Hand-over after the visit to the joint-drive supplier

They sell drives to builders of robot arms, who bolt them into frames of their own. They want a housed harmonic drive (strain wave) reduction gear, delivered greased, that carries the arm by itself. Motor, encoder and holding brake stay with the arm builder. Expect 3,000 a year. It is a middle-priced product: cost counts, but not ahead of accuracy.

**Ratings**
- Ratio 100 to 1.
- Output torque 70 N m at 2,000 r/min input, 163 N m at start and stop, 295 N m momentarily in a collision. Input up to 5,600 r/min.
- Tilting moment on the output 156 N m.
- Lost motion at the output no more than 1 arc minute.

**Their frames and motors, which are fixed**
- The frame has an 86 mm H7 bore, which the unit passes through from the motor side, and ten M5 places on a 96 mm circle. Some frames are tapped there, others drilled.
- The motor adapter has a 67 mm H7 recess, 6 mm deep.
- The motor gives 1.3 N m continuously and 3.8 N m at peak. Its shaft is 14 mm, with a 5 mm key to DIN 6885 and an M5 thread in its end. It may sit 0.25 mm off the gear's axis.
- The arm plate has a 20 mm spigot and holes for eight M8 screws on a 42 mm circle. It is flat and wider than the unit, and must not rub.

**Limits**
- At most 58 mm long, 120 mm across and 1.8 kg.
- The housing reaches 70 °C. Joints hang at any angle in dusty halls, and grease must not get out.

**Our shop**
We are a precision turning, milling and grinding shop. We can grind round and flat work, but no other outline. Fine internal teeth we can cut only with a tool that passes straight through.

**Design reasoning**

## What the joint asks of the gear

At 70 N m and an assumed 70% efficiency, the input needs 70 / 100 / 0.7 = 1.0 N m; the motor gives 1.3. Starting at 163 N m needs 2.3 N m of its 3.8. The 295 N m comes from outside, through the arm, so it sizes the output path.

The cam bends the flexible gear twice a turn. At 2,000 r/min that is 240,000 bends an hour, so the gear must run below its endurance limit.

## Fitting a gear and a bearing through an 86 mm bore

| Choice | Taken | Rejected, and why |
|---|---|---|
| Flexible gear | Cup, 33.5 mm long, boss turned inward | Hat with its flange outward: the same 10.4 mm diaphragm would end at 82.6 mm, leaving 1.7 mm a side for screws and housing |
| Cup length | 24 mm from diaphragm to wave bearing | Half of that: the lift would vary by 0.3 mm along the 12 mm teeth, not 0.15, with only 0.45 mm engaged |
| Output bearing | One row of crossed rollers | Two rows: a second track adds 7.1 mm, making 59 mm |
| Input | Cam floating on a cross-slide coupling | Cam fixed to the shaft: a 0.25 mm offset goes straight into teeth that have no play |
| Ring gear | One piece with flange and barrel, in iron | Steel ring in an aluminium housing: lighter, but one more joint to carry 295 N m. The iron piece weighs about 95 cm³ x 7.2 = 0.7 kg, which the limit allows |

The output flange is also the bearing's inner ring. The flange is 107 mm across, enough for M5 heads on the 96 mm circle. Ten plain holes and ten tapped ones alternate, to suit both kinds of frame.

## Two teeth of difference, and no play

The cup has 200 teeth and the ring 202, so the cup falls back two teeth for each turn: 200 / 2 = 100. Over the balls the cam lifts the cup by 0.3 mm. The cup's tips then reach a radius of 31.7 + 0.3 = 32.0 mm, against the ring's tips at 31.55 mm: 0.45 mm engaged. The cup flares toward its rim, so its flanks taper by 0.04 mm over the outer 8 mm.

An oval can't be ground here. The cam is fine-milled to 0.008 mm either way and made in 15 grades, 0.01 mm apart on the long axis. Each gauged set of cup, ring and wave bearing takes the first grade that leaves no play.

## A wall that bends but doesn't twist off

The barrel wall is 0.4 mm, with 0.6 mm under the teeth. Bending it oval costs E x t/2 x 3w/r² = 206,000 x 0.3 x 0.9 / 30.8² = 59 MPa over the balls, and 59 x 30 / 24 = 74 MPa at the rim, before the notch effect of the tooth roots.

The diaphragm thins from 0.8 mm at the boss to 0.4 mm at 53 mm diameter, where shear is highest: 295,000 / (2π x 26.5² x 0.4) = 167 MPa. With bending, the estimate is 355 MPa, a little over half of yield, still to be tested.

Eight M6 screws hold the boss by friction: 8 x 15.4 kN x 0.1 x 15 mm = 185 N m, above the 163 N m of every start. Four 3 mm dowels take the rest of a collision: 110 N m / (4 x 13 mm) = 2,115 N each, or 300 MPa. With a fifth less preload, friction holds 148 N m: the dowels then help at a start, and see 400 MPa in a collision. Hardened pins shear above 700 MPa. Their holes in the cup are reamed through its own output ring, so the two stay a marked pair.

## Carrying the arm on one row of rollers

There are 30 rollers of 5 mm on a 62 mm circle. Under tilt half of them carry, and the worst one takes 156 / (7.5 x 0.031 x 0.707) = 950 N. On the 3.7 mm that bears, contact pressure is √(950 x 113,000 / (π x 3.7 x 2.36)) = about 2,000 MPa, half of the usual 4,000 MPa static limit. Should preload double the force, it would still be only 2,800 MPa.

The outer ring is split so that the rollers can go in. Eight M2 screws keep it shut, so the bearing can be tested by itself. Sixteen M3 x 20 screws clamp it to the barrel. Tilt adds 4 x 156 / (16 x 0.079) = 490 N to the worst one, against about 3.9 kN of preload.

The torque reaction goes from the ring gear straight into the frame: 295 / (10 x 0.048) = 615 N at each M5 screw.

## Letting the motor sit off-centre

A floating disc has two lugs toward the hub and two, at right angles, toward the cam. It allows 0.3 mm each way as drawn, but at the general limits of hub sleeve and disc bore only (25.54 - 25.1) / 2 = 0.22 mm. The sleeve must be held to 25 mm at most, which gives 0.27 mm. The 5.97 mm lugs run in 6 mm slots. At a radius of 20 mm, two joints with 0.03 mm of play give 2 x 0.03 / 20 / 100 rad = 6 arc seconds at the output, and just under 10 at the limits.

## What each piece is made of

| Piece | Material | Process, and what it asks of the shape |
|---|---|---|
| Circular spline | Ductile iron | Sand cast, turned, broached; the 66 mm barrel bore lets the broach pass |
| Lower outer ring | 100Cr6 | Turned from tube, hardened, ground; no threads |
| Upper outer ring, output ring | 100Cr6 | Turned; only the running surfaces induction-hardened, so that threads stay soft; ground |
| Flexspline | 42CrMo4 | Forged, tempered, turned and hobbed on a plug in its finished bore |
| Wave cam | 42CrMo4 | Turned, oval milled, slot ground |
| Slide disc | 16MnCr5 | Turned, milled, case-hardened, ground; reliefs beside the lugs |
| Input hub | 42CrMo4 | Turned, notches milled and ground, keyway broached |
| Clamp ring, end plate | C45 | Turned, drilled |
| Roller spacers | Acetal | Moulded, 90,000 a year |

Bought parts are the 45 x 61 x 9 flexible ball bearing, rollers, lip seal, three O-rings, screws, dowels, shim rings and circlip. There are no cables or hoses; the motor's shaft fills the input bore.

## Closing it up, and opening it again

1. Build the output bearing and check its running torque.
2. Screw the cup to the output ring, press in the dowels, then the lip seal.
3. Press the end plate into the hub and grind the notches, because the press spreads them. Add disc, cam with bearing, washers and circlip.
4. Push this wave generator into the cup, which makes it oval. Teeth, cup and both bearings get about 35 g of grease as they go together.
5. Slide the ring gear over it. A round cup won't go in: its tips measure 63.4 mm against 63.1 mm.
6. Tighten the ring screws while the input turns slowly.

Service runs in reverse, ring gear first, except that the dowels are driven out toward the cup once its screws and clamp ring are off. With the arm plate off, the M5 shaft screw is reached through the 16 mm bore in the cup's boss.

## Verdicts, and what the design pays

| Target | Verdict |
|---|---|
| Ratio 100 | Met |
| 70 N m at 2,000 r/min | Motor torque suffices; wear and fatigue to be tested |
| 163 N m | Boss joint holds by friction and dowels; gearing to be tested |
| 295 N m | Dowels hold at 300 to 400 MPa; cup and tooth skipping to be tested |
| 5,600 r/min | To be tested for heat |
| Tilting moment 156 N m | Met by calculation |
| Lost motion 1 arc minute | Coupling uses under 10 arc seconds; whole unit to be tested |
| Shaft offset 0.25 mm | Missed at the limits, 0.22 mm, until the hub sleeve's limit is closed |
| Length, width | Met: 52 of 58 mm, 107 of 120 mm |
| Mass 1.8 kg | Met: about 1.6 kg |
| Arm plate clear | Met: 1 mm above the housing |
| Frame, adapter, shaft and arm interfaces | Met: 86 and 67 mm h7 spigots, hub 5 mm into the 6 mm recess, 14 mm H7 bore with 5 mm keyway, 20 mm pilot, eight M8 on 42 mm |
| 70 °C, dust kept out, grease kept in | Output seal has a dust lip; to be tested, with the motor's own shaft seal |
| Middle price | Not costed; to be priced before release |

Weak spots:
- The M8 holes and the pilot bore are open to the grease, so the arm builder's screws and pilot need sealant. The motor side is open until the adapter is on. Transit covers for both ends aren't in the model yet, and must be added.
- Gauging and sorting cams, rollers and spacers costs labour, and cups can't be swapped between units.
- Toward the motor, only its press holds the wave bearing on the cam: an estimated 600 N against 240 N of thrust.
- The two spanner holes in the end plate are half hidden behind the 16 mm bore, so the spanner needs slim pins.
- The cup isn't peened, which leaves less margin in fatigue. The stress at its tooth roots must be worked out, and peening added if it is too high.

design.py (build123d, millimetres) builds the pieces and their assembly, and ends with product, the parts list, where each made piece names the folder of its shop programs. Its other words: bodies: what moves as one, the first standing still; joins: how the copies of a body hold; joints: a tree, each at 0 in the pose drawn; holds_by: the pair that keeps a setting, or hand, or load; flexible: thin and springy; stops: copies that meet at the end of a range; couples: gears, screws, belts and cables; order: each copy with the way it comes from, and how far; show: about six seconds of the product at work; stands: false if it is held, hung or bolted down; mounted: what a wall, door or bench holds; hosted: borne by the machine named in part_of; planet: wheels on a carrier; bends: pressed aside as the other moves; part_of: the larger machine; yearly: how many are made in a year; spec: the ratings, loads, sizes and flows of such a product; tolerances: datums, sizes and fits that matter, by piece.

FILE: design.py
"""Housed cup-type strain wave gear unit, size 25, 100 to 1, with crossed roller output bearing and cross-slide input."""

import math

from build123d import *


LEAD = 0.5  # lead-in chamfer of registers and bores
BREAK = 0.3  # broken edge
ROOT_R = 0.5  # inside corners of the hardened rings
SLIP = 0.01  # clearance of a register, off the spigot's diameter
PRESS = 0.05  # interference of the end plate in the hub

# Ratings at the output: 70 N m at 2000 r/min input, 163 N m at start and stop, 295 N m momentary; input to 5600 r/min.
MOMENTARY_TORQUE, TILTING_MOMENT, TOP_RPM = 295, 156, 5600

# Gearing: the cup falls back two teeth for each turn of the cam
CUP_TEETH = 200
RING_TEETH = CUP_TEETH + 2
RATIO = CUP_TEETH / (RING_TEETH - CUP_TEETH)
PITCH_D = 63  # of the cup, as it works
WAVE = 0.3  # at the balls the cam lifts the cup this far on its long axis, and lets it in as far on the short one
MODULE, HOB_ANGLE = 0.3, 14.5
TOOTH_T = 0.4  # on the pitch circle
CUP_TIP_D, CUP_ROOT_D, CUP_FILLET_H = 63.4, 62.2, 0.3
RIM_RELIEF, RIM_RELIEF_L = 0.04, 8  # the cup flares, and lifts its rim most: toward the rim each flank tapers by this much, over this length
TIP_RELIEF = 0.08  # its teeth lift least at their inner end: the tips fall by this much over the rest of their length
RING_TIP_D, RING_ROOT_D = 63.1, 64.25  # the teeth engage 0.45 deep on the long axis, and pass 0.13 clear on the short one
RING_PITCH_D = PITCH_D + 2 * WAVE
GAP_W, GAP_ANGLE = 0.384, 22.5  # the ring's gaps on its pitch circle; outside it their flanks are straight, and lie on the cup's with no backlash
ADDENDUM_R = 1  # inside it they follow the path of the cup's tips, so that a third of the teeth carry at rated torque
TOOTH_BAND = 0.003  # plus or minus on each flank of cup and ring, gauged over pins; the cam's grade takes it up

# Circular spline, in one piece with mounting flange and barrel; z = 0 is the face that takes the motor adapter
FLANGE_D, FLANGE_T = 107, 10
MOUNT_PCD, MOUNT_HOLES = 96, 10  # ten plain holes, and ten tapped ones between them
MOUNT_HOLE_D, MOUNT_THREAD = 5.5, 5
MOUNT_ANGLE = -4.5  # of the first plain hole
HOUSING_SPIGOT_D, HOUSING_SPIGOT_H = 86, 5  # h7, centres the unit in the host's frame
MOTOR_SPIGOT_D, MOTOR_SPIGOT_H = 67, 3  # h7, centres the motor adapter
BARREL_D, BARREL_TOP = 85, 28
BARREL_BORE = 66  # room for the cup to flare
REGISTER_D, REGISTER_H = 70, 2.5  # centres the output bearing
RING_TEETH_TOP = 9.5
ADAPTER_RING_D, ADAPTER_CORD, ADAPTER_STRETCH = 77, 2, 1  # O-ring against the motor adapter, as it sits stretched in its groove
ADAPTER_GROOVE_W, ADAPTER_GROOVE_DEPTH = 2.7, 1.5
BARREL_CORD = 1.5  # O-ring round the register
BARREL_GROOVE_W, BARREL_GROOVE_DEPTH = 2, 1.15
RING_SCREW_PCD, RING_SCREWS = 79, 16
RING_SCREW_D, RING_SCREW_L, RING_SCREW_HOLE = 3, 20, 3.4
RING_SCREW_THREAD_DEPTH, RING_SCREW_DRILL_DEPTH = 7, 8.5

# Crossed roller bearing; z = 0 of its three rings is the plane of the rollers' centres
ROLLER_PCD, ROLLERS = 62, 30
ROLLER_D, ROLLER_L = 5, 4.8
PRELOAD = 0.004  # on each roller
ROLLER_GROUP, ROLLER_SPAN = 0.002, 0.01  # each set of rings is gauged on master rollers, and takes the diameter group that gives the preload
TRACK_BAND, JOINT_BAND = 0.008, 0.005  # plus or minus, on the tracks' diameters and the joint faces' heights: 0.009 on a roller, within the groups' span
TRACK = (ROLLER_D - PRELOAD) / math.sqrt(2)  # from a roller's centre to the root of each 90 degree track
RING_GAP = 0.5  # from the pitch circle to the land of each ring
RELIEF_W, RELIEF_DEPTH = 0.8, 0.2  # grinding relief at the root of the inner track
SPACER_D, SPACER_L, SPACER_WEB = 4.6, 2.9, 1.37  # sorted by web, to leave 1 to 2 mm of play round the whole track
SPACER_SADDLE_R, SPACER_CROWN_R = ROLLER_D / 2 + 0.1, 12  # crowned along the roller, as neighbours stand askew
SADDLE_ANGLE = 45  # from the moulding gate, whose scar thus looks into a corner of the track, where nothing rubs
LOWER_RING_DROP = 7.5  # down to its seat on the barrel
LOWER_RECESS_DEPTH = 3
SPLIT_D, SPLIT_H, SPLIT_LEAD = 73, 2.5, 0.6  # step that centres the upper half in the lower one
SPLIT_GAP = 0.4  # each half stops short of the track's root, which leaves the outer relief
SPLIT_CORD = 1  # O-ring between the halves, against the step's wall
CLOSING_SCREWS, CLOSING_SCREW_D, CLOSING_SCREW_L, CLOSING_SCREW_HOLE = 8, 2, 10, 2.4  # from below, between the ring screws: they keep the bearing shut by itself
CLOSING_ANGLE = 180 / RING_SCREWS
CLOSING_SINK_D, CLOSING_SINK_DEPTH = 4.3, 2.3
CLOSING_THREAD_DEPTH, CLOSING_DRILL_DEPTH = 3, 3.7
LEDGE_TOP = 7  # seat of the screw heads
COLLAR_D, COLLAR_TOP = 72.5, 10.5
SEAL_SHAFT_D, SEAL_D, SEAL_W = 59, 69, 5  # a slim size that seal makers mould for such bearings, outside DIN 3760
SEAL_LIP_PRESS, SEAL_CASE_PRESS = 0.6, 0.2  # on the diameter
SEAL_SEAT = 5.2  # floor of the seal's bore
SEAL_LIP_H, DUST_LIP_H = 1.3, 3.7  # above that floor
SEAL_LEAD_ANGLE, SHAFT_LEAD_L, BORE_LEAD_L = 25, 1.3, 0.8  # cones that lead the lips onto their land and the case into its bore
SHAFT_LEAD_D = SEAL_SHAFT_D - 2 * SHAFT_LEAD_L * math.tan(math.radians(SEAL_LEAD_ANGLE))
BORE_LEAD_D = SEAL_D + 2 * BORE_LEAD_L * math.tan(math.radians(SEAL_LEAD_ANGLE))
SEAL_RIM_W, SEAL_RECESS = 1, 0.3  # its face is sunk inside a rim
SEAL_DENTS, SEAL_DENT = 16, (1, 1.4, 0.6)  # left by the pins that hold its steel case in the mould

# Output ring: the bearing's inner ring and the output flange
OUTPUT_DROP, OUTPUT_TOP = 4.5, 11.5
OUTPUT_LAND_TOP = 4.5
FACE_D, FACE_H = 54, 1
PILOT_D = 20  # within H7; centres the user's output part at one end, and the cup at the other
OUTPUT_PCD, OUTPUT_HOLES, OUTPUT_THREAD = 42, 8, 8  # these holes and the pilot are open to the grease: the user's part and screws close them, with sealant
OUTPUT_ANGLE = 180 / OUTPUT_HOLES
CUP_SCREW_PCD, CUP_SCREWS = 30, 8
CUP_SCREW_D, CUP_SCREW_L, CUP_SCREW_HOLE = 6, 16, 6.4  # ISO 273 fine
DOWEL_PCD, DOWELS, DOWEL_D, DOWEL_L = 26, 4, 3, 10
DOWEL_ANGLE = 3 * OUTPUT_ANGLE
DOWEL_FIT = [-0.01, 0]  # K7: the ring's ground holes, 0.002 to 0.018 tight on the m6 pins: of 295 N m the screws hold 185 by friction, and the pins the rest at 300 MPa
DOWEL_HOLE = DOWEL_D - 0.02  # the cup's holes, reamed through those of its own ring, and tight too
DOWEL_DRILL, DOWEL_WAY, DOWEL_SEAT = 2.8, 3.1, 7  # each pin drops down a wider way from the output face, and is pressed on until it meets the clamp ring

# Flexspline; z = 0 is the boss's face on the output ring
CUP_L = 33.5
CUP_BORE, CUP_WALL = 61, 0.4
CUP_CORNER_R = 1.2  # inside
BOSS_D, BOSS_T = 41, 3.5
CUP_SPIGOT_H, CENTRE_BORE = 2.5, 16  # its own pilot in the output ring, whose end shows in the bore
DIAPHRAGM_ROOT_T, DIAPHRAGM_TAPER_D, DIAPHRAGM_R = 0.8, 53, 1  # it thins from the boss to the cup's wall thickness
CUP_TEETH_W, CUP_RAMP, CUP_RAMP_R = 12, 2, 4  # full teeth, their run-out, and its blend into the barrel
CLAMP_SEAT_D, CLAMP_SEAT_DEPTH = 19, 2.2

# Clamp ring; z = 0 is its face on the cup
CLAMP_D, CLAMP_T, CLAMP_EDGE_R = 40, 3, 0.8
CLAMP_SPIGOT_D, CLAMP_SPIGOT_H = CLAMP_SEAT_D - 0.1, 2  # it locates only the clamp ring itself

# Wave bearing, a flexible ball bearing 45 x 61 x 9
WAVE_BORE, WAVE_W = 45, 9
BALL_D, BALLS = 5.5, 23
BALL_PCD = (WAVE_BORE + CUP_BORE) / 2
WAVE_RING_T = 1.65
CAGE_T, CAGE_BACK, CAGE_FRONT = 2.6, 3.9, 1.2  # radial thickness; from the balls' centres to its back and to its prongs' tips

# Cam; z = 0 is its face toward the motor
CAM_SHOULDER_D, CAM_SHOULDER_T = 47.5, 3
CAM_T = WAVE_W + CAM_SHOULDER_T
CAM_PRESS, CAM_BAND = 0.025, 0.008  # the press takes up the wave bearing's radial clearance; at its least it holds 600 N, against 240 N of thrust
CAM_D = WAVE_BORE + CAM_PRESS  # mean diameter of the oval
# Each gauged set of cup, ring and bearing takes the first grade of cam that leaves its teeth no play; their limits add up to 0.07 on the long axis at worst
CAM_GRADE, CAM_GRADES = 0.01, 7  # the step on that axis, and the grades each side of the one drawn
FLOAT = 0.3  # the hub can move so far off the cam's axis
END_PLAY = 0.05  # at each sliding face of the coupling; set by the shim rings' thickness

# Slide disc; z = 0 is its face toward the cam
DISC_D, DISC_T = 40, 2.5
SLOT_W, SLOT_DEPTH = 6, 2.2
LUG_W, LUG_H, LUG_FROM = SLOT_W - 0.03, 2, 17
LUG_RELIEF_W, LUG_RELIEF_DEPTH = 3, 0.3  # grinding relief along each flank of the lugs, under the slots' edges
SLOT_BAND, LUG_BAND = 0.004, 0.004  # plus or minus on each flank; all are ground, the hub's with the end plate pressed in
NOTCH_FROM, NOTCH_R = 13.5, 2.2

# Input hub; z = 0 is its end toward the motor
HUB_D, HUB_FLANGE_T = 25, 3
SHAFT_D, KEY_W, KEY_DEPTH = 14, 5, 2.3  # H7 bore and DIN 6885 keyway for the motor's shaft
CLIP_GROOVE_D, CLIP_GROOVE_W, CLIP_EDGE = 23.9, 1.3, 1.7  # DIN 471 25 x 1.2
CLIP_T, CLIP_LUG, CLIP_BACK, CLIP_GAP, CLIP_HOLE = 1.2, 4.4, 3, 4.2, 2
FLOAT_BORE = HUB_D + 2 * FLOAT + 0.04  # of cam and slide disc
WASHER_D, WASHER_T, WASHERS = 35, 0.5, 2  # DIN 988 25 x 35 x 0.5
PLATE_D, PLATE_T, PLATE_SEAT_DEPTH = 22, 3, 2.5
PLATE_HOLE = 5.5  # for the motor's M5 shaft-end screw
SPANNER_PCD, SPANNER_HOLE, SPANNER_ANGLE = 16, 4, 40  # a pin spanner holds the hub by two holes in the plate while that screw is tightened

# Heights above the end of the input hub
FLANGE_Z = 5
TRACK_Z = FLANGE_Z + BARREL_TOP + LOWER_RING_DROP
OUTPUT_Z = TRACK_Z + OUTPUT_TOP
CUP_Z = TRACK_Z - OUTPUT_DROP
CLAMP_Z = CUP_Z - BOSS_T
WASHER_Z = CLIP_EDGE + CLIP_GROOVE_W
CAM_Z = WASHER_Z + WASHERS * WASHER_T + END_PLAY
BALL_Z = CAM_Z + WAVE_W / 2
DISC_Z = CAM_Z + CAM_T + END_PLAY
HUB_FLANGE_Z = DISC_Z + DISC_T + END_PLAY
HUB_L = HUB_FLANGE_Z + HUB_FLANGE_T

PITCH = {2: 0.4, 3: 0.5, 5: 0.8, 6: 1, 8: 1.25}  # ISO metric coarse threads
CAP_HEAD = {2: (3.8, 1.5), 3: (5.5, 2.5), 6: (10, 5)}  # ISO 4762: head diameter, key size
ON_FLOOR = (Align.CENTER, Align.CENTER, Align.MIN)
HANGING = (Align.CENTER, Align.CENTER, Align.MAX)


def around(d, count, start=0):
    """Evenly spaced places (x, y) on a circle."""
    angles = [start + 360 * k / count for k in range(count)]
    return [(d / 2 * math.cos(math.radians(a)), d / 2 * math.sin(math.radians(a))) for a in angles]


def half_section(*corners):
    """Half section of a round piece through (diameter, z) corners; a third number chamfers that corner, or rounds it if negative."""
    with BuildSketch(Plane.XZ) as section:
        with BuildLine():
            Polyline(*[(c[0] / 2, c[1]) for c in corners], close=True)
        make_face()
        for d, z, size in sorted((c for c in corners if len(c) > 2), key=lambda c: -c[2]):
            corner = section.vertices().sort_by_distance((d / 2, z, 0))[0]
            chamfer(corner, size) if size > 0 else fillet(corner, -size)
    return section.sketch


def involute(d):
    """Angle by which a flank of the cup has unwound from its base circle at this diameter."""
    angle = math.acos(MODULE * CUP_TEETH * math.cos(math.radians(HOB_ANGLE)) / d)
    return math.tan(angle) - angle


def cup_flank(d, relief=0):
    """Point of the cup's flank at this diameter, beside the gap that lies on +x."""
    angle = math.pi / CUP_TEETH - (TOOTH_T - 2 * relief) / PITCH_D + involute(d) - involute(PITCH_D)
    return d / 2 * math.cos(angle), d / 2 * math.sin(angle)


def cup_gap(z, relief):
    """One gap between the cup's teeth; its flanks blend into the root as the hob's round tip leaves them."""
    tip, middle, foot, corner = (cup_flank(d, relief) for d in (CUP_TIP_D + 0.1, PITCH_D, CUP_ROOT_D + 2 * CUP_FILLET_H, CUP_ROOT_D))
    with BuildSketch(Plane.XY.offset(z)) as gap:
        with BuildLine():
            ThreePointArc(tip, middle, foot)
            Bezier(foot, corner, (CUP_ROOT_D / 2, 0))
            mirror(about=Plane.XZ)
            Line(tip, (tip[0], -tip[1]))
        make_face()
    return gap.sketch


def ring_gap():
    """One gap between the ring's teeth, on +x: on each side an arc and a straight flank, which meet in a round root."""
    angle, pitch = math.radians(GAP_ANGLE), (RING_PITCH_D / 2, GAP_W / 2)
    apex = pitch[0] + pitch[1] / math.tan(angle)
    mouth_x = RING_TIP_D / 2 - 0.03
    mouth_angle = math.asin(math.sin(angle) + (pitch[0] - mouth_x) / ADDENDUM_R)
    mouth = (mouth_x, pitch[1] + ADDENDUM_R * (math.cos(angle) - math.cos(mouth_angle)))
    with BuildSketch() as gap:
        with BuildLine():
            RadiusArc(pitch, mouth, ADDENDUM_R)
            Line(pitch, (apex, 0))
            mirror(about=Plane.XZ)
            Line(mouth, (mouth[0], -mouth[1]))
        make_face()
        fillet(gap.vertices().sort_by(Axis.X)[-1], (apex - RING_ROOT_D / 2) / (1 / math.sin(angle) - 1))
    return gap.sketch


def oval(d):
    """Half axes of a circle of this diameter, once the cam has bent it."""
    return d / 2 + WAVE, d / 2 - WAVE


def ball_places():
    a, b = oval(BALL_PCD)
    return [(a * x, b * y) for x, y in around(2, BALLS)]


def make_circular_spline():
    groove_z, groove_d = BARREL_TOP - BARREL_GROOVE_DEPTH, REGISTER_D + 2 * BARREL_GROOVE_W
    adapter_d = ADAPTER_RING_D + 2 * ADAPTER_GROOVE_W
    step_z, top, gap = FLANGE_T + HOUSING_SPIGOT_H, BARREL_TOP + REGISTER_H, ring_gap()
    with BuildPart() as spline:
        revolve(half_section(
            (RING_TIP_D, -MOTOR_SPIGOT_H, LEAD + BREAK), (MOTOR_SPIGOT_D, -MOTOR_SPIGOT_H, BREAK), (MOTOR_SPIGOT_D, 0),
            (ADAPTER_RING_D, 0), (ADAPTER_RING_D, ADAPTER_GROOVE_DEPTH), (adapter_d, ADAPTER_GROOVE_DEPTH), (adapter_d, 0),
            (FLANGE_D, 0, LEAD), (FLANGE_D, FLANGE_T, LEAD), (HOUSING_SPIGOT_D, FLANGE_T),
            (HOUSING_SPIGOT_D, step_z - (HOUSING_SPIGOT_D - BARREL_D) / 2), (BARREL_D, step_z), (BARREL_D, BARREL_TOP, BREAK),
            (groove_d, BARREL_TOP), (groove_d, groove_z), (REGISTER_D - SLIP, groove_z), (REGISTER_D - SLIP, top, LEAD),
            (BARREL_BORE, top, BREAK), (BARREL_BORE, RING_TEETH_TOP + (BARREL_BORE - RING_TIP_D) / 2), (RING_TIP_D, RING_TEETH_TOP)), Axis.Z)
        with PolarLocations(MOUNT_PCD / 2, MOUNT_HOLES, MOUNT_ANGLE):
            Hole(MOUNT_HOLE_D / 2)
        with PolarLocations(MOUNT_PCD / 2, MOUNT_HOLES, MOUNT_ANGLE + 180 / MOUNT_HOLES):
            Hole(MOUNT_THREAD / 2)
        with Locations((0, 0, BARREL_TOP)), PolarLocations(RING_SCREW_PCD / 2, RING_SCREWS):
            Cylinder(RING_SCREW_D / 2, RING_SCREW_THREAD_DEPTH, align=HANGING, mode=Mode.SUBTRACT)
            Cylinder((RING_SCREW_D - PITCH[RING_SCREW_D]) / 2, RING_SCREW_DRILL_DEPTH, align=HANGING, mode=Mode.SUBTRACT)
        with BuildSketch(Plane.XY.offset(-MOTOR_SPIGOT_H)), PolarLocations(0, RING_TEETH):
            add(gap)
        extrude(amount=MOTOR_SPIGOT_H + RING_TEETH_TOP + 1, mode=Mode.SUBTRACT)
    return spline.part


def outer_track(z):
    """Diameter of the outer ring's track at this distance from the rollers' plane."""
    return ROLLER_PCD + 2 * (TRACK - abs(z))


def make_lower_outer_ring():
    bore, recess_z = ROLLER_PCD + 2 * RING_GAP, LOWER_RECESS_DEPTH - LOWER_RING_DROP
    with BuildPart() as ring:
        revolve(half_section(
            (REGISTER_D, -LOWER_RING_DROP, LEAD), (BARREL_D, -LOWER_RING_DROP, BREAK), (BARREL_D, SPLIT_H),
            (SPLIT_D, SPLIT_H, SPLIT_LEAD), (SPLIT_D, -SPLIT_GAP, -ROOT_R), (outer_track(SPLIT_GAP), -SPLIT_GAP), (bore, RING_GAP - TRACK),
            (bore, recess_z, BREAK), (REGISTER_D, recess_z, -ROOT_R)), Axis.Z)
        with PolarLocations(RING_SCREW_PCD / 2, RING_SCREWS):
            Hole(RING_SCREW_HOLE / 2)
        with Locations((0, 0, -LOWER_RING_DROP)), PolarLocations(RING_SCREW_PCD / 2, CLOSING_SCREWS, CLOSING_ANGLE):
            Hole(CLOSING_SCREW_HOLE / 2)
            Cylinder(CLOSING_SINK_D / 2, CLOSING_SINK_DEPTH, align=ON_FLOOR, mode=Mode.SUBTRACT)
    return ring.part


def make_upper_outer_ring():
    bore = ROLLER_PCD + 2 * RING_GAP
    with BuildPart() as ring:
        revolve(half_section(
            (outer_track(SPLIT_GAP), SPLIT_GAP), (SPLIT_D - SLIP, SPLIT_GAP, BREAK), (SPLIT_D - SLIP, SPLIT_H, -ROOT_R), (BARREL_D, SPLIT_H),
            (BARREL_D, LEDGE_TOP, BREAK), (COLLAR_D, LEDGE_TOP, -ROOT_R), (COLLAR_D, COLLAR_TOP, BREAK),
            (BORE_LEAD_D, COLLAR_TOP), (SEAL_D, COLLAR_TOP - BORE_LEAD_L), (SEAL_D, SEAL_SEAT, -ROOT_R), (bore, SEAL_SEAT, BREAK), (bore, TRACK - RING_GAP)), Axis.Z)
        with PolarLocations(RING_SCREW_PCD / 2, RING_SCREWS):
            Hole(RING_SCREW_HOLE / 2)
        with Locations((0, 0, SPLIT_H)), PolarLocations(RING_SCREW_PCD / 2, CLOSING_SCREWS, CLOSING_ANGLE):
            Cylinder(CLOSING_SCREW_D / 2, CLOSING_THREAD_DEPTH, align=ON_FLOOR, mode=Mode.SUBTRACT)
            Cylinder((CLOSING_SCREW_D - PITCH[CLOSING_SCREW_D]) / 2, CLOSING_DRILL_DEPTH, align=ON_FLOOR, mode=Mode.SUBTRACT)
    return ring.part


def make_output_ring():
    land, root, mouth = ROLLER_PCD - 2 * RING_GAP, ROLLER_PCD - 2 * TRACK, TRACK - RING_GAP
    step_z = OUTPUT_TOP - FACE_H
    with BuildPart() as ring:
        revolve(half_section(
            (PILOT_D, -OUTPUT_DROP, BREAK), (land, -OUTPUT_DROP, BREAK), (land, -mouth),
            (root + RELIEF_W, -RELIEF_W / 2), (root - 2 * RELIEF_DEPTH, -RELIEF_W / 2), (root - 2 * RELIEF_DEPTH, RELIEF_W / 2), (root + RELIEF_W, RELIEF_W / 2),
            (land, mouth), (land, OUTPUT_LAND_TOP, BREAK), (SEAL_SHAFT_D, OUTPUT_LAND_TOP), (SEAL_SHAFT_D, step_z - SHAFT_LEAD_L), (SHAFT_LEAD_D, step_z),
            (FACE_D, step_z), (FACE_D, OUTPUT_TOP, BREAK), (PILOT_D, OUTPUT_TOP, BREAK)), Axis.Z)
        with PolarLocations(OUTPUT_PCD / 2, OUTPUT_HOLES, OUTPUT_ANGLE):
            Hole(OUTPUT_THREAD / 2)
        with PolarLocations(CUP_SCREW_PCD / 2, CUP_SCREWS):
            Hole(CUP_SCREW_D / 2)
        with Locations((0, 0, DOWEL_SEAT - OUTPUT_DROP)), PolarLocations(DOWEL_PCD / 2, DOWELS, DOWEL_ANGLE):
            Hole(DOWEL_D / 2)
            Cylinder(DOWEL_WAY / 2, OUTPUT_TOP, align=ON_FLOOR, mode=Mode.SUBTRACT)
    return ring.part


def make_flexspline():
    """The cup as it is cut, round; in the unit the wave bearing bends its rim oval by WAVE."""
    barrel_d, spigot_d = CUP_BORE + 2 * CUP_WALL, PILOT_D - SLIP
    crest_z, teeth_z, seat_z = RIM_RELIEF_L - CUP_L, CUP_TEETH_W - CUP_L, CLAMP_SEAT_DEPTH - BOSS_T
    sections = [cup_gap(-CUP_L, RIM_RELIEF), cup_gap(crest_z, 0), cup_gap(teeth_z + CUP_RAMP, 0)]
    with BuildPart() as gap:
        loft(sections, ruled=True)
    with BuildPart() as cup:
        revolve(half_section(
            (CENTRE_BORE, CUP_SPIGOT_H, LEAD), (spigot_d, CUP_SPIGOT_H, BREAK), (spigot_d, 0), (BOSS_D, 0, BREAK), (BOSS_D, DIAPHRAGM_ROOT_T - BOSS_T, -DIAPHRAGM_R),
            (DIAPHRAGM_TAPER_D, CUP_WALL - BOSS_T), (barrel_d, CUP_WALL - BOSS_T, -(CUP_CORNER_R + CUP_WALL)),
            (barrel_d, teeth_z + CUP_RAMP, -CUP_RAMP_R), (CUP_TIP_D - 2 * TIP_RELIEF, teeth_z), (CUP_TIP_D, crest_z), (CUP_TIP_D, -CUP_L, BREAK),
            (CUP_BORE, -CUP_L, BREAK), (CUP_BORE, -BOSS_T, -CUP_CORNER_R), (CLAMP_SEAT_D, -BOSS_T, BREAK), (CLAMP_SEAT_D, seat_z), (CENTRE_BORE, seat_z)), Axis.Z)
        with PolarLocations(CUP_SCREW_PCD / 2, CUP_SCREWS):
            Hole(CUP_SCREW_HOLE / 2)
        with PolarLocations(DOWEL_PCD / 2, DOWELS, DOWEL_ANGLE):
            Hole(DOWEL_HOLE / 2)
        with PolarLocations(0, CUP_TEETH, 180 / CUP_TEETH):
            add(gap.part, mode=Mode.SUBTRACT)
    return cup.part


def make_clamp_ring():
    with BuildPart() as ring:
        revolve(half_section(
            (CENTRE_BORE, -CLAMP_T, BREAK), (CLAMP_D, -CLAMP_T, BREAK), (CLAMP_D, 0, -CLAMP_EDGE_R), (CLAMP_SPIGOT_D, 0),
            (CLAMP_SPIGOT_D, CLAMP_SPIGOT_H, BREAK), (CENTRE_BORE, CLAMP_SPIGOT_H, BREAK)), Axis.Z)
        with PolarLocations(CUP_SCREW_PCD / 2, CUP_SCREWS):
            Hole(CUP_SCREW_HOLE / 2)
    return ring.part


def make_cam():
    with BuildPart() as cam:
        with BuildSketch():
            Ellipse(*oval(CAM_D))
        extrude(amount=WAVE_W)
        chamfer(cam.edges().group_by(Axis.Z)[0], BREAK)
        revolve(half_section((0, WAVE_W), (CAM_SHOULDER_D, WAVE_W), (CAM_SHOULDER_D, CAM_T, BREAK), (0, CAM_T)), Axis.Z)
        Hole(FLOAT_BORE / 2)
        chamfer([e for e in cam.edges().filter_by(GeomType.CIRCLE) if abs(e.radius - FLOAT_BORE / 2) < 0.01], BREAK)
        with Locations((0, 0, CAM_T)):
            Box(2 * CAM_SHOULDER_D, SLOT_W, SLOT_DEPTH, align=HANGING, mode=Mode.SUBTRACT)
    return cam.part


def make_slide_disc():
    with BuildPart() as disc:
        revolve(half_section(
            (FLOAT_BORE, 0), (2 * LUG_FROM, 0, -ROOT_R), (2 * LUG_FROM, -LUG_H), (DISC_D, -LUG_H),
            (DISC_D, DISC_T + LUG_H), (2 * LUG_FROM, DISC_T + LUG_H), (2 * LUG_FROM, DISC_T, -ROOT_R), (FLOAT_BORE, DISC_T)), Axis.Z)
        for z, face, turn in ((DISC_T, DISC_T, 90), (-LUG_H, 0, 0)):  # of each rim two lugs stay: one pair for the hub, one at right angles for the cam
            with BuildSketch(Plane.XY.offset(z)):
                Circle(DISC_D)
                Rectangle(2 * DISC_D + 1, LUG_W, rotation=turn, mode=Mode.SUBTRACT)
            extrude(amount=LUG_H, mode=Mode.SUBTRACT)
            with Locations(Location((0, 0, face), (0, 0, turn))), GridLocations(0, LUG_W + LUG_RELIEF_W, 1, 2):
                Box(DISC_D, LUG_RELIEF_W, 2 * LUG_RELIEF_DEPTH, mode=Mode.SUBTRACT)
    return disc.part


def make_input_hub():
    seat_z = HUB_L - PLATE_SEAT_DEPTH
    with BuildPart() as hub:
        revolve(half_section(
            (SHAFT_D, 0, LEAD), (HUB_D, 0, BREAK), (HUB_D, CLIP_EDGE), (CLIP_GROOVE_D, CLIP_EDGE), (CLIP_GROOVE_D, WASHER_Z), (HUB_D, WASHER_Z),
            (HUB_D, HUB_FLANGE_Z), (DISC_D, HUB_FLANGE_Z, BREAK), (DISC_D, HUB_L, BREAK),
            (PLATE_D, HUB_L, BREAK), (PLATE_D, seat_z), (SHAFT_D, seat_z, BREAK)), Axis.Z)
        with BuildSketch(Plane.XY.offset(HUB_FLANGE_Z)):
            with PolarLocations(NOTCH_FROM, 2, 90):
                RectangleRounded(DISC_D / 2, SLOT_W, NOTCH_R, align=(Align.MIN, Align.CENTER))
        extrude(amount=HUB_FLANGE_T, mode=Mode.SUBTRACT)
        Box(SHAFT_D / 2 + KEY_DEPTH, KEY_W, HUB_L, align=(Align.MIN, Align.CENTER, Align.MIN), mode=Mode.SUBTRACT)
    return hub.part


def make_end_plate():
    with BuildPart() as plate:
        revolve(half_section((PLATE_HOLE, 0), (PLATE_D + PRESS, 0, BREAK), (PLATE_D + PRESS, PLATE_T, BREAK), (PLATE_HOLE, PLATE_T)), Axis.Z)
        with PolarLocations(SPANNER_PCD / 2, 2, SPANNER_ANGLE):
            Hole(SPANNER_HOLE / 2)
    return plate.part


def make_roller_spacer():
    """A plug with a saddle in each end, at right angles, for two crossed rollers."""
    behind = SPACER_CROWN_R - SPACER_SADDLE_R - SPACER_WEB / 2
    with BuildPart() as spacer:
        Cylinder(SPACER_D / 2, SPACER_L)
        with Locations(Rot(0, 0, SADDLE_ANGLE)), Locations(Location((0, 0, -behind), (90, 0, 0)), Location((0, 0, behind), (0, 90, 90))):
            Torus(SPACER_CROWN_R, SPACER_SADDLE_R, mode=Mode.SUBTRACT)
    return spacer.part


def make_roller():
    with BuildPart() as roller:
        Cylinder(ROLLER_D / 2, ROLLER_L)
        chamfer(roller.edges().filter_by(GeomType.CIRCLE), BREAK)
    return roller.part


def make_lip_seal():
    """Steel-cased nitrile seal, its open side toward the grease; lip and rubber jacket are drawn as moulded, into what they press on."""
    inner, outer, w, rim = SEAL_SHAFT_D, SEAL_D, SEAL_W, SEAL_D - 2 * SEAL_RIM_W
    with BuildPart() as seal:
        revolve(half_section(
            (outer + SEAL_CASE_PRESS, 0, LEAD), (outer + SEAL_CASE_PRESS, w, -BREAK), (rim + 0.4, w), (rim, w - SEAL_RECESS), (inner + 2, w - SEAL_RECESS), (inner, DUST_LIP_H), (inner, DUST_LIP_H - 0.4),
            (inner + 1.6, DUST_LIP_H - 1), (inner - SEAL_LIP_PRESS, SEAL_LIP_H), (inner + 1.4, 0.4), (inner + 3.6, 0.4), (inner + 3.6, w - 1.5), (outer - 2.4, w - 1.5), (outer - 2.4, 0)), Axis.Z)
        with Locations((0, 0, w)), PolarLocations(rim / 2 - 0.6, SEAL_DENTS):
            Box(*SEAL_DENT, align=HANGING, mode=Mode.SUBTRACT)
    return seal.part


def wave_ring(inner_d, outer_d):
    """A ring of the wave bearing with its ball groove, oval as it sits; z = 0 is the plane of the balls."""
    with BuildPart() as ring:
        with BuildSketch():
            Ellipse(*oval(outer_d))
            Ellipse(*oval(inner_d), mode=Mode.SUBTRACT)
        extrude(amount=WAVE_W / 2, both=True)
        with BuildSketch(Plane.XZ), Locations((oval(BALL_PCD)[0], 0)):
            Circle(BALL_D / 2 + 0.01)
        sweep(path=Edge.make_ellipse(*oval(BALL_PCD)), is_frenet=True, mode=Mode.SUBTRACT)
    return ring.part


def make_wave_inner_ring():
    return wave_ring(WAVE_BORE, WAVE_BORE + 2 * WAVE_RING_T)


def make_wave_outer_ring():
    return wave_ring(CUP_BORE - 2 * WAVE_RING_T, CUP_BORE)


def make_wave_cage():
    with BuildPart() as cage:
        with BuildSketch(Plane.XY.offset(-CAGE_FRONT)):
            Ellipse(*oval(BALL_PCD + CAGE_T))
            Ellipse(*oval(BALL_PCD - CAGE_T), mode=Mode.SUBTRACT)
        extrude(amount=CAGE_FRONT + CAGE_BACK)
        with Locations(*ball_places()):
            Sphere(BALL_D / 2 + 0.04, mode=Mode.SUBTRACT)
    return cage.part


def make_wave_ball():
    with BuildPart() as ball:
        Sphere(BALL_D / 2)
    return ball.part


def make_cap_screw(d, length):
    head, key = CAP_HEAD[d]
    with BuildPart() as screw:
        revolve(half_section((0, -length), (d, -length, d / 10), (d, 0), (head, 0), (head, d, d / 10), (0, d)), Axis.Z)
        with BuildSketch(Plane.XY.offset(d)):
            RegularPolygon(key / 2, 6, major_radius=False)
        extrude(amount=-0.55 * d, mode=Mode.SUBTRACT)
    return screw.part


def make_dowel():
    with BuildPart() as dowel:
        Cylinder(DOWEL_D / 2, DOWEL_L, align=ON_FLOOR)
        fillet(dowel.edges().filter_by(GeomType.CIRCLE), BREAK)
    return dowel.part


def make_o_ring(bore, cord):
    with BuildPart() as ring:
        Torus((bore + cord) / 2, cord / 2)
    return ring.part


def make_thrust_washer():
    with BuildPart() as washer:
        Cylinder(WASHER_D / 2, WASHER_T, align=ON_FLOOR)
        Hole(HUB_D / 2 + 0.03)
    return washer.part


def make_circlip():
    inner, across = CLIP_GROOVE_D / 2, (CLIP_GAP + CLIP_LUG) / 2
    down = math.sqrt((inner + CLIP_LUG - CLIP_HOLE) ** 2 - across**2)
    with BuildPart() as clip:
        with BuildSketch():
            with Locations((0, 0.2 * CLIP_BACK)):
                Circle(inner + 0.8 * CLIP_BACK)
            Rectangle(CLIP_GAP + 2 * CLIP_LUG, inner + CLIP_LUG, align=(Align.CENTER, Align.MAX))
            Circle(inner + CLIP_LUG, mode=Mode.INTERSECT)
            Circle(inner, mode=Mode.SUBTRACT)
            Rectangle(CLIP_GAP, 2 * inner, align=(Align.CENTER, Align.MAX), mode=Mode.SUBTRACT)
            with Locations((-across, -down), (across, -down)):
                Circle(CLIP_HOLE / 2, mode=Mode.SUBTRACT)
        extrude(amount=CLIP_T)
    return clip.part


def in_track(k, d=ROLLER_PCD):
    """Place in the track, k roller pitches round from +x."""
    return Rot(0, 0, 360 * k / ROLLERS) * Pos(d / 2, 0, TRACK_Z)


def in_gap(k):
    """Place midway between roller k and the next."""
    return in_track(k + 0.5, ROLLER_PCD * math.cos(math.pi / ROLLERS))


def lean(k):
    """Neighbouring rollers lie crossed."""
    return 45 if k % 2 else -45

if __name__ == "__main__":
    roller, spacer, ball, dowel, washer = make_roller(), make_roller_spacer(), make_wave_ball(), make_dowel(), make_thrust_washer()
    ring_screw, cup_screw = make_cap_screw(RING_SCREW_D, RING_SCREW_L), make_cap_screw(CUP_SCREW_D, CUP_SCREW_L)
    closing_screw = make_cap_screw(CLOSING_SCREW_D, CLOSING_SCREW_L)
    assembly = Compound(children=[
        Pos(0, 0, FLANGE_Z) * make_circular_spline(),  # Circular spline-1
        Pos(0, 0, TRACK_Z) * make_lower_outer_ring(),  # Lower outer ring-1
        Pos(0, 0, TRACK_Z) * make_upper_outer_ring(),  # Upper outer ring-1
        *[Pos(x, y, TRACK_Z + LEDGE_TOP) * ring_screw for x, y in around(RING_SCREW_PCD, RING_SCREWS)],  # Ring screw
        *[Pos(x, y, TRACK_Z - LOWER_RING_DROP + CLOSING_SINK_DEPTH) * Rot(180, 0, 0) * closing_screw for x, y in around(RING_SCREW_PCD, CLOSING_SCREWS, CLOSING_ANGLE)],  # Closing screw
        Pos(0, 0, TRACK_Z + SEAL_SEAT) * make_lip_seal(),  # Lip seal-1
        Pos(0, 0, FLANGE_Z + BARREL_TOP - BARREL_GROOVE_DEPTH / 2) * make_o_ring(REGISTER_D, BARREL_CORD),  # Barrel O-ring-1
        Pos(0, 0, TRACK_Z) * make_o_ring(SPLIT_D - 2 * SPLIT_CORD, SPLIT_CORD),  # Bearing O-ring-1
        Pos(0, 0, FLANGE_Z + ADAPTER_GROOVE_DEPTH - ADAPTER_CORD / 2) * make_o_ring(ADAPTER_RING_D, ADAPTER_CORD),  # Adapter O-ring-1
        *[in_track(k) * Rot(0, lean(k), 0) * roller for k in range(ROLLERS)],  # Roller
        *[in_gap(k) * Rot(0, lean(k), 0) * Rot(-90, 0, -SADDLE_ANGLE) * spacer for k in range(ROLLERS)],  # Roller spacer
        Pos(0, 0, TRACK_Z) * make_output_ring(),  # Output ring-1
        Pos(0, 0, CUP_Z) * make_flexspline(),  # Flexspline-1
        Pos(0, 0, CLAMP_Z) * make_clamp_ring(),  # Clamp ring-1
        *[Pos(x, y, CLAMP_Z - CLAMP_T) * Rot(180, 0, 0) * cup_screw for x, y in around(CUP_SCREW_PCD, CUP_SCREWS)],  # Cup screw
        *[Pos(x, y, CLAMP_Z) * dowel for x, y in around(DOWEL_PCD, DOWELS, DOWEL_ANGLE)],  # Dowel
        Pos(0, 0, 0) * make_input_hub(),  # Input hub-1
        Pos(0, 0, HUB_L - PLATE_SEAT_DEPTH) * make_end_plate(),  # End plate-1
        Pos(0, 0, DISC_Z) * make_slide_disc(),  # Slide disc-1
        Pos(0, 0, CAM_Z) * make_cam(),  # Wave cam-1
        *[Pos(0, 0, WASHER_Z + k * WASHER_T) * washer for k in range(WASHERS)],  # Thrust washer
        Pos(0, 0, WASHER_Z - CLIP_T) * make_circlip(),  # Circlip-1
        Pos(0, 0, BALL_Z) * make_wave_inner_ring(),  # Wave bearing inner ring-1
        Pos(0, 0, BALL_Z) * make_wave_outer_ring(),  # Wave bearing outer ring-1
        Pos(0, 0, BALL_Z) * make_wave_cage(),  # Wave bearing cage-1
        *[Pos(x, y, BALL_Z) * ball for x, y in ball_places()],  # Wave bearing ball
    ])


def copies(piece, count):
    return [f"{piece}-{k + 1}" for k in range(count)]


def tapped(d, places, start, end):
    return [{"male": False, "d": d, "pitch": PITCH[d], "from": [x, y, start], "to": [x, y, end]} for x, y in places]


def track_limits(d, z):
    """Limits of a roller track at its gauge circle, where the middles of the rollers run."""
    return {"at": [d / 2, 0, z], "size": [-TRACK_BAND, TRACK_BAND], "position": 0.01, "ra": 0.2}


def into_track(k, aside=0):
    """Way out of the open track for what lies k pitches round: along the track by aside, then outward at 45 degrees, away from the upper half."""
    c, s = math.cos(2 * math.pi * k / ROLLERS), math.sin(2 * math.pi * k / ROLLERS)
    return [[-s * aside, c * aside, 0]] * bool(aside) + [[8 * c, 8 * s, -8], [0, 0, -15]]


CONTACT = ROLLER_D / math.sqrt(2) / ROLLER_PCD  # how far off the pitch circle the rollers touch their tracks, as a share of it
UP, DOWN = [0, 0, 1], [0, 0, -1]
CROSS_SLIDE = [("disc float", "wave generator", "slide disc", [1, 0, 0]), ("hub float", "slide disc", "input hub", [0, 1, 0])]
WAVE_BEARING = "flexible ball bearing 45 x 61 x 9 for a size 25 wave generator, 23 balls, polyamide cage, radial clearance 0.025"
wave_bearing = ["Wave bearing inner ring-1", "Wave bearing outer ring-1", "Wave bearing cage-1", *copies("Wave bearing ball", BALLS)]

# The unit is passive: motor, brake, encoder, cables and supply belong to the host machine.
# Teeth, cup and both bearings are packed with about 35 g of grease, which is no piece here
product = {
    "name": "Strain wave gear unit, cup type, size 25, 100 to 1",
    "yearly": 3000,
    "part_of": "robot arm joint, with its servo motor",
    "stands": False,
    "mounted": ["Circular spline-1"],
    "pieces": {
        "Circular spline": {"folder": "circular_spline", "material": "ductile iron", "finish": "grey steel",  # pearlitic, EN-GJS-700-2
                            "threads": tapped(RING_SCREW_D, around(RING_SCREW_PCD, RING_SCREWS), BARREL_TOP, BARREL_TOP - RING_SCREW_THREAD_DEPTH)
                            + tapped(MOUNT_THREAD, around(MOUNT_PCD, MOUNT_HOLES, MOUNT_ANGLE + 180 / MOUNT_HOLES), 0, FLANGE_T)},
        "Lower outer ring": {"folder": "lower_outer_ring", "material": "bearing steel 100Cr6", "finish": "bright steel"},
        "Upper outer ring": {"folder": "upper_outer_ring", "material": "bearing steel 100Cr6", "finish": "bright steel",
                             "threads": tapped(CLOSING_SCREW_D, around(RING_SCREW_PCD, CLOSING_SCREWS, CLOSING_ANGLE), SPLIT_H, SPLIT_H + CLOSING_THREAD_DEPTH)},
        "Output ring": {"folder": "output_ring", "material": "bearing steel 100Cr6", "finish": "bright steel",
                        "threads": tapped(OUTPUT_THREAD, around(OUTPUT_PCD, OUTPUT_HOLES, OUTPUT_ANGLE), OUTPUT_TOP, -OUTPUT_DROP)
                        + tapped(CUP_SCREW_D, around(CUP_SCREW_PCD, CUP_SCREWS), OUTPUT_TOP, -OUTPUT_DROP)},
        "Flexspline": {"folder": "flexspline", "material": "alloy steel 42CrMo4", "finish": "bright steel", "flexible": True},
        "Clamp ring": {"folder": "clamp_ring", "material": "steel C45", "finish": "bright steel"},
        "Wave cam": {"folder": "wave_cam", "material": "alloy steel 42CrMo4", "finish": "bright steel"},
        "Slide disc": {"folder": "slide_disc", "material": "case-hardening steel 16MnCr5", "finish": "grey steel"},
        "Input hub": {"folder": "input_hub", "material": "alloy steel 42CrMo4", "finish": "bright steel"},
        "End plate": {"folder": "end_plate", "material": "steel C45", "finish": "blackened steel"},
        "Roller spacer": {"folder": "roller_spacer", "material": "acetal (POM)", "finish": "white plastic"},
        "Roller": {"bought": f"cylindrical bearing roller 5 x 4.8, grade G2, in groups of {ROLLER_GROUP} to {ROLLER_SPAN} over and under", "material": "bearing steel, 62 HRC", "finish": "ground steel", "grams": 0.73},
        "Lip seal": {"bought": f"rotary shaft seal {SEAL_SHAFT_D} x {SEAL_D} x {SEAL_W}, type AS, nbr", "material": "rubber NBR", "finish": "black rubber", "grams": 7},
        "Barrel O-ring": {"bought": f"ORING {REGISTER_D}x{BARREL_CORD}", "material": "rubber NBR", "finish": "black rubber"},
        "Bearing O-ring": {"bought": f"ORING {SPLIT_D - 2 * SPLIT_CORD}x{SPLIT_CORD}", "material": "rubber NBR", "finish": "black rubber"},
        "Adapter O-ring": {"bought": f"ORING {ADAPTER_RING_D - ADAPTER_STRETCH}x{ADAPTER_CORD}", "material": "rubber NBR", "finish": "black rubber"},
        "Ring screw": {"bought": f"ISO4762 M{RING_SCREW_D}x{RING_SCREW_L}", "finish": "blackened steel"},  # class 12.9, 2 N m, with thread lock
        "Closing screw": {"bought": f"ISO4762 M{CLOSING_SCREW_D}x{CLOSING_SCREW_L}", "finish": "blackened steel"},  # class 12.9, 0.55 N m, with thread lock
        "Cup screw": {"bought": f"ISO4762 M{CUP_SCREW_D}x{CUP_SCREW_L}", "finish": "blackened steel"},  # class 12.9, 15.3 N m, with thread lock, on degreased faces
        "Dowel": {"bought": "hardened dowel pin 3 m6 x 10, steel, ISO 8734", "material": "hardened steel, 60 HRC", "finish": "ground steel", "grams": 0.55},
        "Thrust washer": {"bought": "shim ring 25 x 35 x 0.5, steel, DIN 988", "material": "steel strip, cold rolled", "finish": "steel", "grams": 1.85},
        "Circlip": {"bought": "shaft circlip DIN 471 25 x 1.2, groove 23.9 x 1.3", "material": "spring steel", "finish": "blackened spring steel", "grams": 1.84},
        "Wave bearing inner ring": {"bought": WAVE_BEARING, "material": "bearing steel", "finish": "ground steel", "grams": 16},
        "Wave bearing outer ring": {"bought": WAVE_BEARING, "material": "bearing steel", "finish": "ground steel", "grams": 20},
        "Wave bearing cage": {"bought": WAVE_BEARING, "material": "PA6", "finish": "black plastic", "grams": 1.3},
        "Wave bearing ball": {"bought": WAVE_BEARING, "material": "bearing steel", "finish": "chrome", "grams": 0.68},
    },
    "bodies": {
        "housing": ["Circular spline-1", "Lower outer ring-1", "Upper outer ring-1", "Lip seal-1", "Barrel O-ring-1", "Bearing O-ring-1", "Adapter O-ring-1",
                    *copies("Ring screw", RING_SCREWS), *copies("Closing screw", CLOSING_SCREWS)],
        "output flange": ["Output ring-1", "Flexspline-1", "Clamp ring-1", *copies("Cup screw", CUP_SCREWS), *copies("Dowel", DOWELS)],
        "wave generator": ["Wave cam-1", *wave_bearing],  # the oval travels with the cam, though the outer ring stays with the cup and the balls go at half speed
        "slide disc": ["Slide disc-1"],
        "input hub": ["Input hub-1", "End plate-1", "Circlip-1", *copies("Thrust washer", WASHERS)],
        "roller train": copies("Roller spacer", ROLLERS),  # each spacer is loose, and the rollers push it round
        **{name.lower(): [name] for name in copies("Roller", ROLLERS)},
    },
    "joins": [
        ["Lip seal-1", "Upper outer ring-1", "press"],
        ["Adapter O-ring-1", "Circular spline-1", "press"],  # it clings by its own stretch
        ["End plate-1", "Input hub-1", "press"],
        ["Wave bearing inner ring-1", "Wave cam-1", "press"],
        ["Circlip-1", "Input hub-1", "snap"],
        *[[name, holder, "press"] for name in copies("Dowel", DOWELS) for holder in ("Output ring-1", "Flexspline-1")],
    ],
    "joints": [
        {"name": "input", "type": "hinge", "on": "housing", "moves": "wave generator", "at": [0, 0, BALL_Z], "axis": UP, "hosted": True},  # the motor's shaft turns it through hub and slide disc, and locates it endwise
        *[{"name": name, "type": "slide", "on": on, "moves": moves, "at": [0, 0, DISC_Z], "axis": axis, "range": [-FLOAT, FLOAT], "holds_by": "load"}
          for name, on, moves, axis in CROSS_SLIDE],  # the gear centres the cam; the motor's shaft, not a load, moves the hub, until its sleeve meets the cam's bore
        {"name": "output", "type": "hinge", "on": "housing", "moves": "output flange", "at": [0, 0, TRACK_Z], "axis": UP},
        {"name": "rollers", "type": "hinge", "on": "housing", "moves": "roller train", "at": [0, 0, TRACK_Z], "axis": UP},
        *[{"name": f"spin {k + 1}", "type": "hinge", "on": "roller train", "moves": f"roller-{k + 1}",
           "at": list(in_track(k).position), "axis": list(Plane(in_track(k) * Rot(0, lean(k), 0)).z_dir)} for k in range(ROLLERS)],
    ],
    "stops": [{"joint": name, "at": end, "between": ["Input hub-1", "Wave cam-1"]} for name, *_ in CROSS_SLIDE for end in (-FLOAT, FLOAT)],
    "couples": [
        {"follows": "output", "drive": "input", "ratio": -1 / RATIO, "between": ["Flexspline-1", "Wave bearing outer ring-1"]},  # the bearing only bends the cup; the ratio comes from its teeth walking round in the circular spline's
        {"follows": "rollers", "drive": "output", "ratio": (1 - CONTACT) / 2, "between": ["Roller-1", "Upper outer ring-1"], "friction": True, "planet": True},
        *[{"follows": f"spin {k + 1}", "drive": "output", "ratio": -ROLLER_PCD / ROLLER_D * (1 - CONTACT**2) / 2,
           "between": [f"Roller-{k + 1}", "Output ring-1"], "friction": True, "planet": True} for k in range(ROLLERS)],
    ],
    "bends": [["Flexspline-1", "Wave bearing outer ring-1"]],  # the cup is drawn round, and sits oval on the bearing
    "order": [
        {"put": ["Upper outer ring-1"]},  # the bearing is built on its output face, with a spacer under the collar, and with the rollers of its own gauged group
        {"put": ["Output ring-1"], "from": DOWN, "travel": 20},
        *[{"put": [f"Roller-{k + 1}"], "path": into_track(k)} for k in range(1, ROLLERS, 2)],
        *[{"put": [f"Roller spacer-{k + 1}"], "path": into_track(k + 0.5, 1 if k % 2 else -1)} for k in range(ROLLERS)],
        *[{"put": [f"Roller-{k + 1}"], "path": into_track(k)} for k in range(0, ROLLERS, 2)],
        {"put": ["Bearing O-ring-1"], "from": DOWN, "travel": 15},
        {"put": ["Lower outer ring-1"], "from": DOWN, "travel": 20},
        {"put": copies("Closing screw", CLOSING_SCREWS), "from": DOWN, "travel": 20},  # the bearing is now shut, and its running torque proves the preload
        {"put": ["Flexspline-1"], "from": DOWN, "travel": 15},  # on the match mark that it got when it was reamed on this output ring
        {"put": ["Clamp ring-1"], "from": DOWN, "travel": 45},
        {"put": copies("Cup screw", CUP_SCREWS), "from": DOWN, "travel": 50},  # snug, and to their torque once the pins are in
        {"put": copies("Dowel", DOWELS), "from": UP, "travel": 25},
        {"put": ["Lip seal-1"], "from": UP, "travel": 15},
        {"group": "cam and bearing", "steps": [
            {"put": ["Wave cam-1"]},  # of the grade that this cup, ring and bearing have been gauged for
            {"put": wave_bearing, "from": DOWN, "travel": 15}]},
        {"group": "wave generator", "steps": [
            {"put": ["Input hub-1"]},
            {"put": ["End plate-1"], "from": UP, "travel": 10},  # the press spreads the hub's notches, so they are ground to size after it
            {"put": ["Slide disc-1"], "from": DOWN, "travel": 25},
            {"put": ["@cam and bearing"], "from": DOWN, "travel": 20},
            *[{"put": [name], "from": DOWN, "travel": 10} for name in reversed(copies("Thrust washer", WASHERS))],
            {"put": ["Circlip-1"], "from": DOWN, "travel": 10}]},
        {"put": ["@wave generator"], "from": DOWN, "travel": 30},
        {"group": "ring gear", "steps": [
            {"put": ["Circular spline-1"]},
            {"put": ["Barrel O-ring-1"], "from": UP, "travel": 10}]},
        {"put": ["@ring gear"], "from": DOWN, "travel": 40},  # over the cup, now oval: in mesh at both lobes, and clear between them
        {"put": copies("Ring screw", RING_SCREWS), "from": UP, "travel": 30},  # crosswise, while the input turns slowly
        {"put": ["Adapter O-ring-1"], "from": DOWN, "travel": 10},
    ],
    "show": [
        {"move": {"input": 360}, "seconds": 1, "steady": True},
        {"move": {"input": 200 * RATIO}, "seconds": 2.5},
        {"move": {"input": 0}, "seconds": 2.5},
    ],
    "spec": {
        "grams": 1500,
        "size": [FLANGE_D, FLANGE_D, OUTPUT_Z],
        "rpm": TOP_RPM,
        "mates": [["Circular spline-1", f"PCD {MOUNT_PCD}"], ["Output ring-1", f"PCD {OUTPUT_PCD}"]],
        "loads": [{"joint": "output", "newton_metres": MOMENTARY_TORQUE},
                  {"on": "Output ring-1", "newtons": round(TILTING_MOMENT * 2000 / FACE_D), "way": DOWN, "at": [FACE_D / 2, 0, OUTPUT_Z]}],
    },
    "tolerances": {
        "together": [["Flexspline", "Output ring"]],
        "Circular spline": {"general": "ISO 2768-fH", "datums": [[BARREL_D / 2 - 1, 0, BARREL_TOP], [(REGISTER_D - SLIP) / 2, 0, BARREL_TOP + 1]],
                            "features": [{"at": [(REGISTER_D - SLIP) / 2, 0, BARREL_TOP + 1], "size": "js6"},
                                         {"at": [HOUSING_SPIGOT_D / 2, 0, FLANGE_T + 2], "size": "h7", "position": 0.02},
                                         {"at": [MOTOR_SPIGOT_D / 2, 0, -1], "size": "h7", "position": 0.03},
                                         {"at": [*around(RING_TIP_D, 1, 180 / RING_TEETH)[0], BALL_Z - FLANGE_Z], "size": "H7", "position": 0.015},  # the tips, which pilot the broach
                                         {"at": [RING_PITCH_D / 2 + 0.1, GAP_W / 2 - 0.1 * math.tan(math.radians(GAP_ANGLE)), BALL_Z - FLANGE_Z], "place": TOOTH_BAND}]},
        "Lower outer ring": {"general": "ISO 2768-fH", "datums": [[BARREL_D / 2 - 0.8, 0, -LOWER_RING_DROP], [REGISTER_D / 2, 0, 1.5 - LOWER_RING_DROP]],
                             "features": [{"at": [REGISTER_D / 2, 0, 1.5 - LOWER_RING_DROP], "size": "H5"},
                                          {"at": [SPLIT_D / 2, 0, SPLIT_H / 2], "size": "H5", "position": 0.01},
                                          {"at": [BARREL_D / 2 - 0.8, 0, SPLIT_H], "place": JOINT_BAND},
                                          track_limits(outer_track(TRACK / 2), -TRACK / 2)]},
        "Upper outer ring": {"general": "ISO 2768-fH", "datums": [[BARREL_D / 2 - 0.8, 0, SPLIT_H], [(SPLIT_D - SLIP) / 2, 0, SPLIT_H / 2]],
                             "features": [{"at": [(SPLIT_D - SLIP) / 2, 0, SPLIT_H / 2], "size": "h5"},
                                          {"at": [SEAL_D / 2, 0, SEAL_SEAT + 2], "size": "H8", "position": 0.05, "ra": 1.6},
                                          {"at": [SPLIT_D / 2 - 1, 0, SPLIT_GAP], "place": 0.02},
                                          track_limits(outer_track(TRACK / 2), TRACK / 2)]},
        "Output ring": {"general": "ISO 2768-fH", "datums": [[FACE_D / 2 - 1, 0, -OUTPUT_DROP], [PILOT_D / 2, 0, 0]],
                        "features": [{"at": [PILOT_D / 2, 0, 0], "size": "H5"},
                                     {"at": [FACE_D / 2 - 1, 0, OUTPUT_TOP], "place": 0.01},
                                     {"at": [SEAL_SHAFT_D / 2, 0, SEAL_SEAT + SEAL_LIP_H], "size": "h8", "position": 0.03, "ra": 0.4},
                                     *[track_limits(ROLLER_PCD - TRACK, side * TRACK / 2) for side in (1, -1)],
                                     *[{"at": [x, y, 0], "size": DOWEL_FIT} for x, y in around(DOWEL_PCD, DOWELS, DOWEL_ANGLE)]]},
        "Flexspline": {"general": "ISO 2768-fH", "datums": [[BOSS_D / 2 - 1, 0, 0], [(PILOT_D - SLIP) / 2, 0, CUP_SPIGOT_H / 2]],
                       "features": [{"at": [(PILOT_D - SLIP) / 2, 0, CUP_SPIGOT_H / 2], "size": "js6"},
                                    {"at": [CUP_BORE / 2, 0, BALL_Z - CUP_Z], "size": "H6", "position": 0.025, "ra": 0.8},
                                    {"at": [CUP_BORE / 2 + CUP_WALL, 0, -CUP_L / 3], "size": "js6", "position": 0.025, "ra": 0.8},  # with the bore: a wall of 0.36 to 0.43
                                    *[{"at": [DIAPHRAGM_TAPER_D / 2 + 1, 0, z], "place": 0.012, "ra": 0.8} for z in (-BOSS_T, CUP_WALL - BOSS_T)],
                                    {"at": [CUP_TIP_D / 2, 0, BALL_Z - CUP_Z], "size": "h7", "position": 0.025},
                                    {"at": [*around(PITCH_D, 1, math.degrees(TOOTH_T / PITCH_D))[0], RIM_RELIEF_L + 1 - CUP_L], "place": TOOTH_BAND},
                                    *[{"at": [x, y, -BOSS_T / 2], "size": "H7"} for x, y in around(DOWEL_PCD, DOWELS, DOWEL_ANGLE)]]},
        "Clamp ring": {"general": "ISO 2768-fH", "features": [{"at": [CLAMP_SPIGOT_D / 2, 0, CLAMP_SPIGOT_H / 2], "size": "h9"}]},
        "Wave cam": {"general": "ISO 2768-fH", "datums": [[0, CAM_SHOULDER_D / 2 - 2, CAM_T], [0, FLOAT_BORE / 2, WAVE_W / 2]],
                     "features": [{"at": [0, FLOAT_BORE / 2, WAVE_W / 2], "size": "H8"},
                                  *[{"at": [x, y, WAVE_W / 2], "size": [-CAM_BAND, CAM_BAND], "ra": 0.8} for x, y in ((oval(CAM_D)[0], 0), (0, oval(CAM_D)[1]))],
                                  *[{"at": [LUG_FROM, side * SLOT_W / 2, CAM_T - LUG_H / 2], "place": SLOT_BAND} for side in (1, -1)]]},
        "Slide disc": {"general": "ISO 2768-fH", "datums": [[0, LUG_FROM - 2, 0], [FLOAT_BORE / 2, 0, DISC_T / 2]],
                       "features": [*[{"at": [LUG_FROM + 1, side * LUG_W / 2, -LUG_H / 2], "place": LUG_BAND} for side in (1, -1)],
                                    *[{"at": [side * LUG_W / 2, LUG_FROM + 1, DISC_T + LUG_H / 2], "place": LUG_BAND} for side in (1, -1)]]},
        "Input hub": {"general": "ISO 2768-fH", "datums": [[DISC_D / 2 - 2, 0, HUB_FLANGE_Z], [-SHAFT_D / 2, 0, HUB_L / 2]],
                      "features": [{"at": [-SHAFT_D / 2, 0, HUB_L / 2], "size": "H7"}, {"at": [PLATE_D / 2, 0, HUB_L - 1], "size": "H7"},
                                   *[{"at": [side * SLOT_W / 2, end * (LUG_FROM + 1), HUB_L - 1], "place": SLOT_BAND} for side in (1, -1) for end in (1, -1)]]},
        "End plate": {"features": [{"at": [(PLATE_D + PRESS) / 2, 0, PLATE_T / 2], "size": "js7"}]},
    },
}
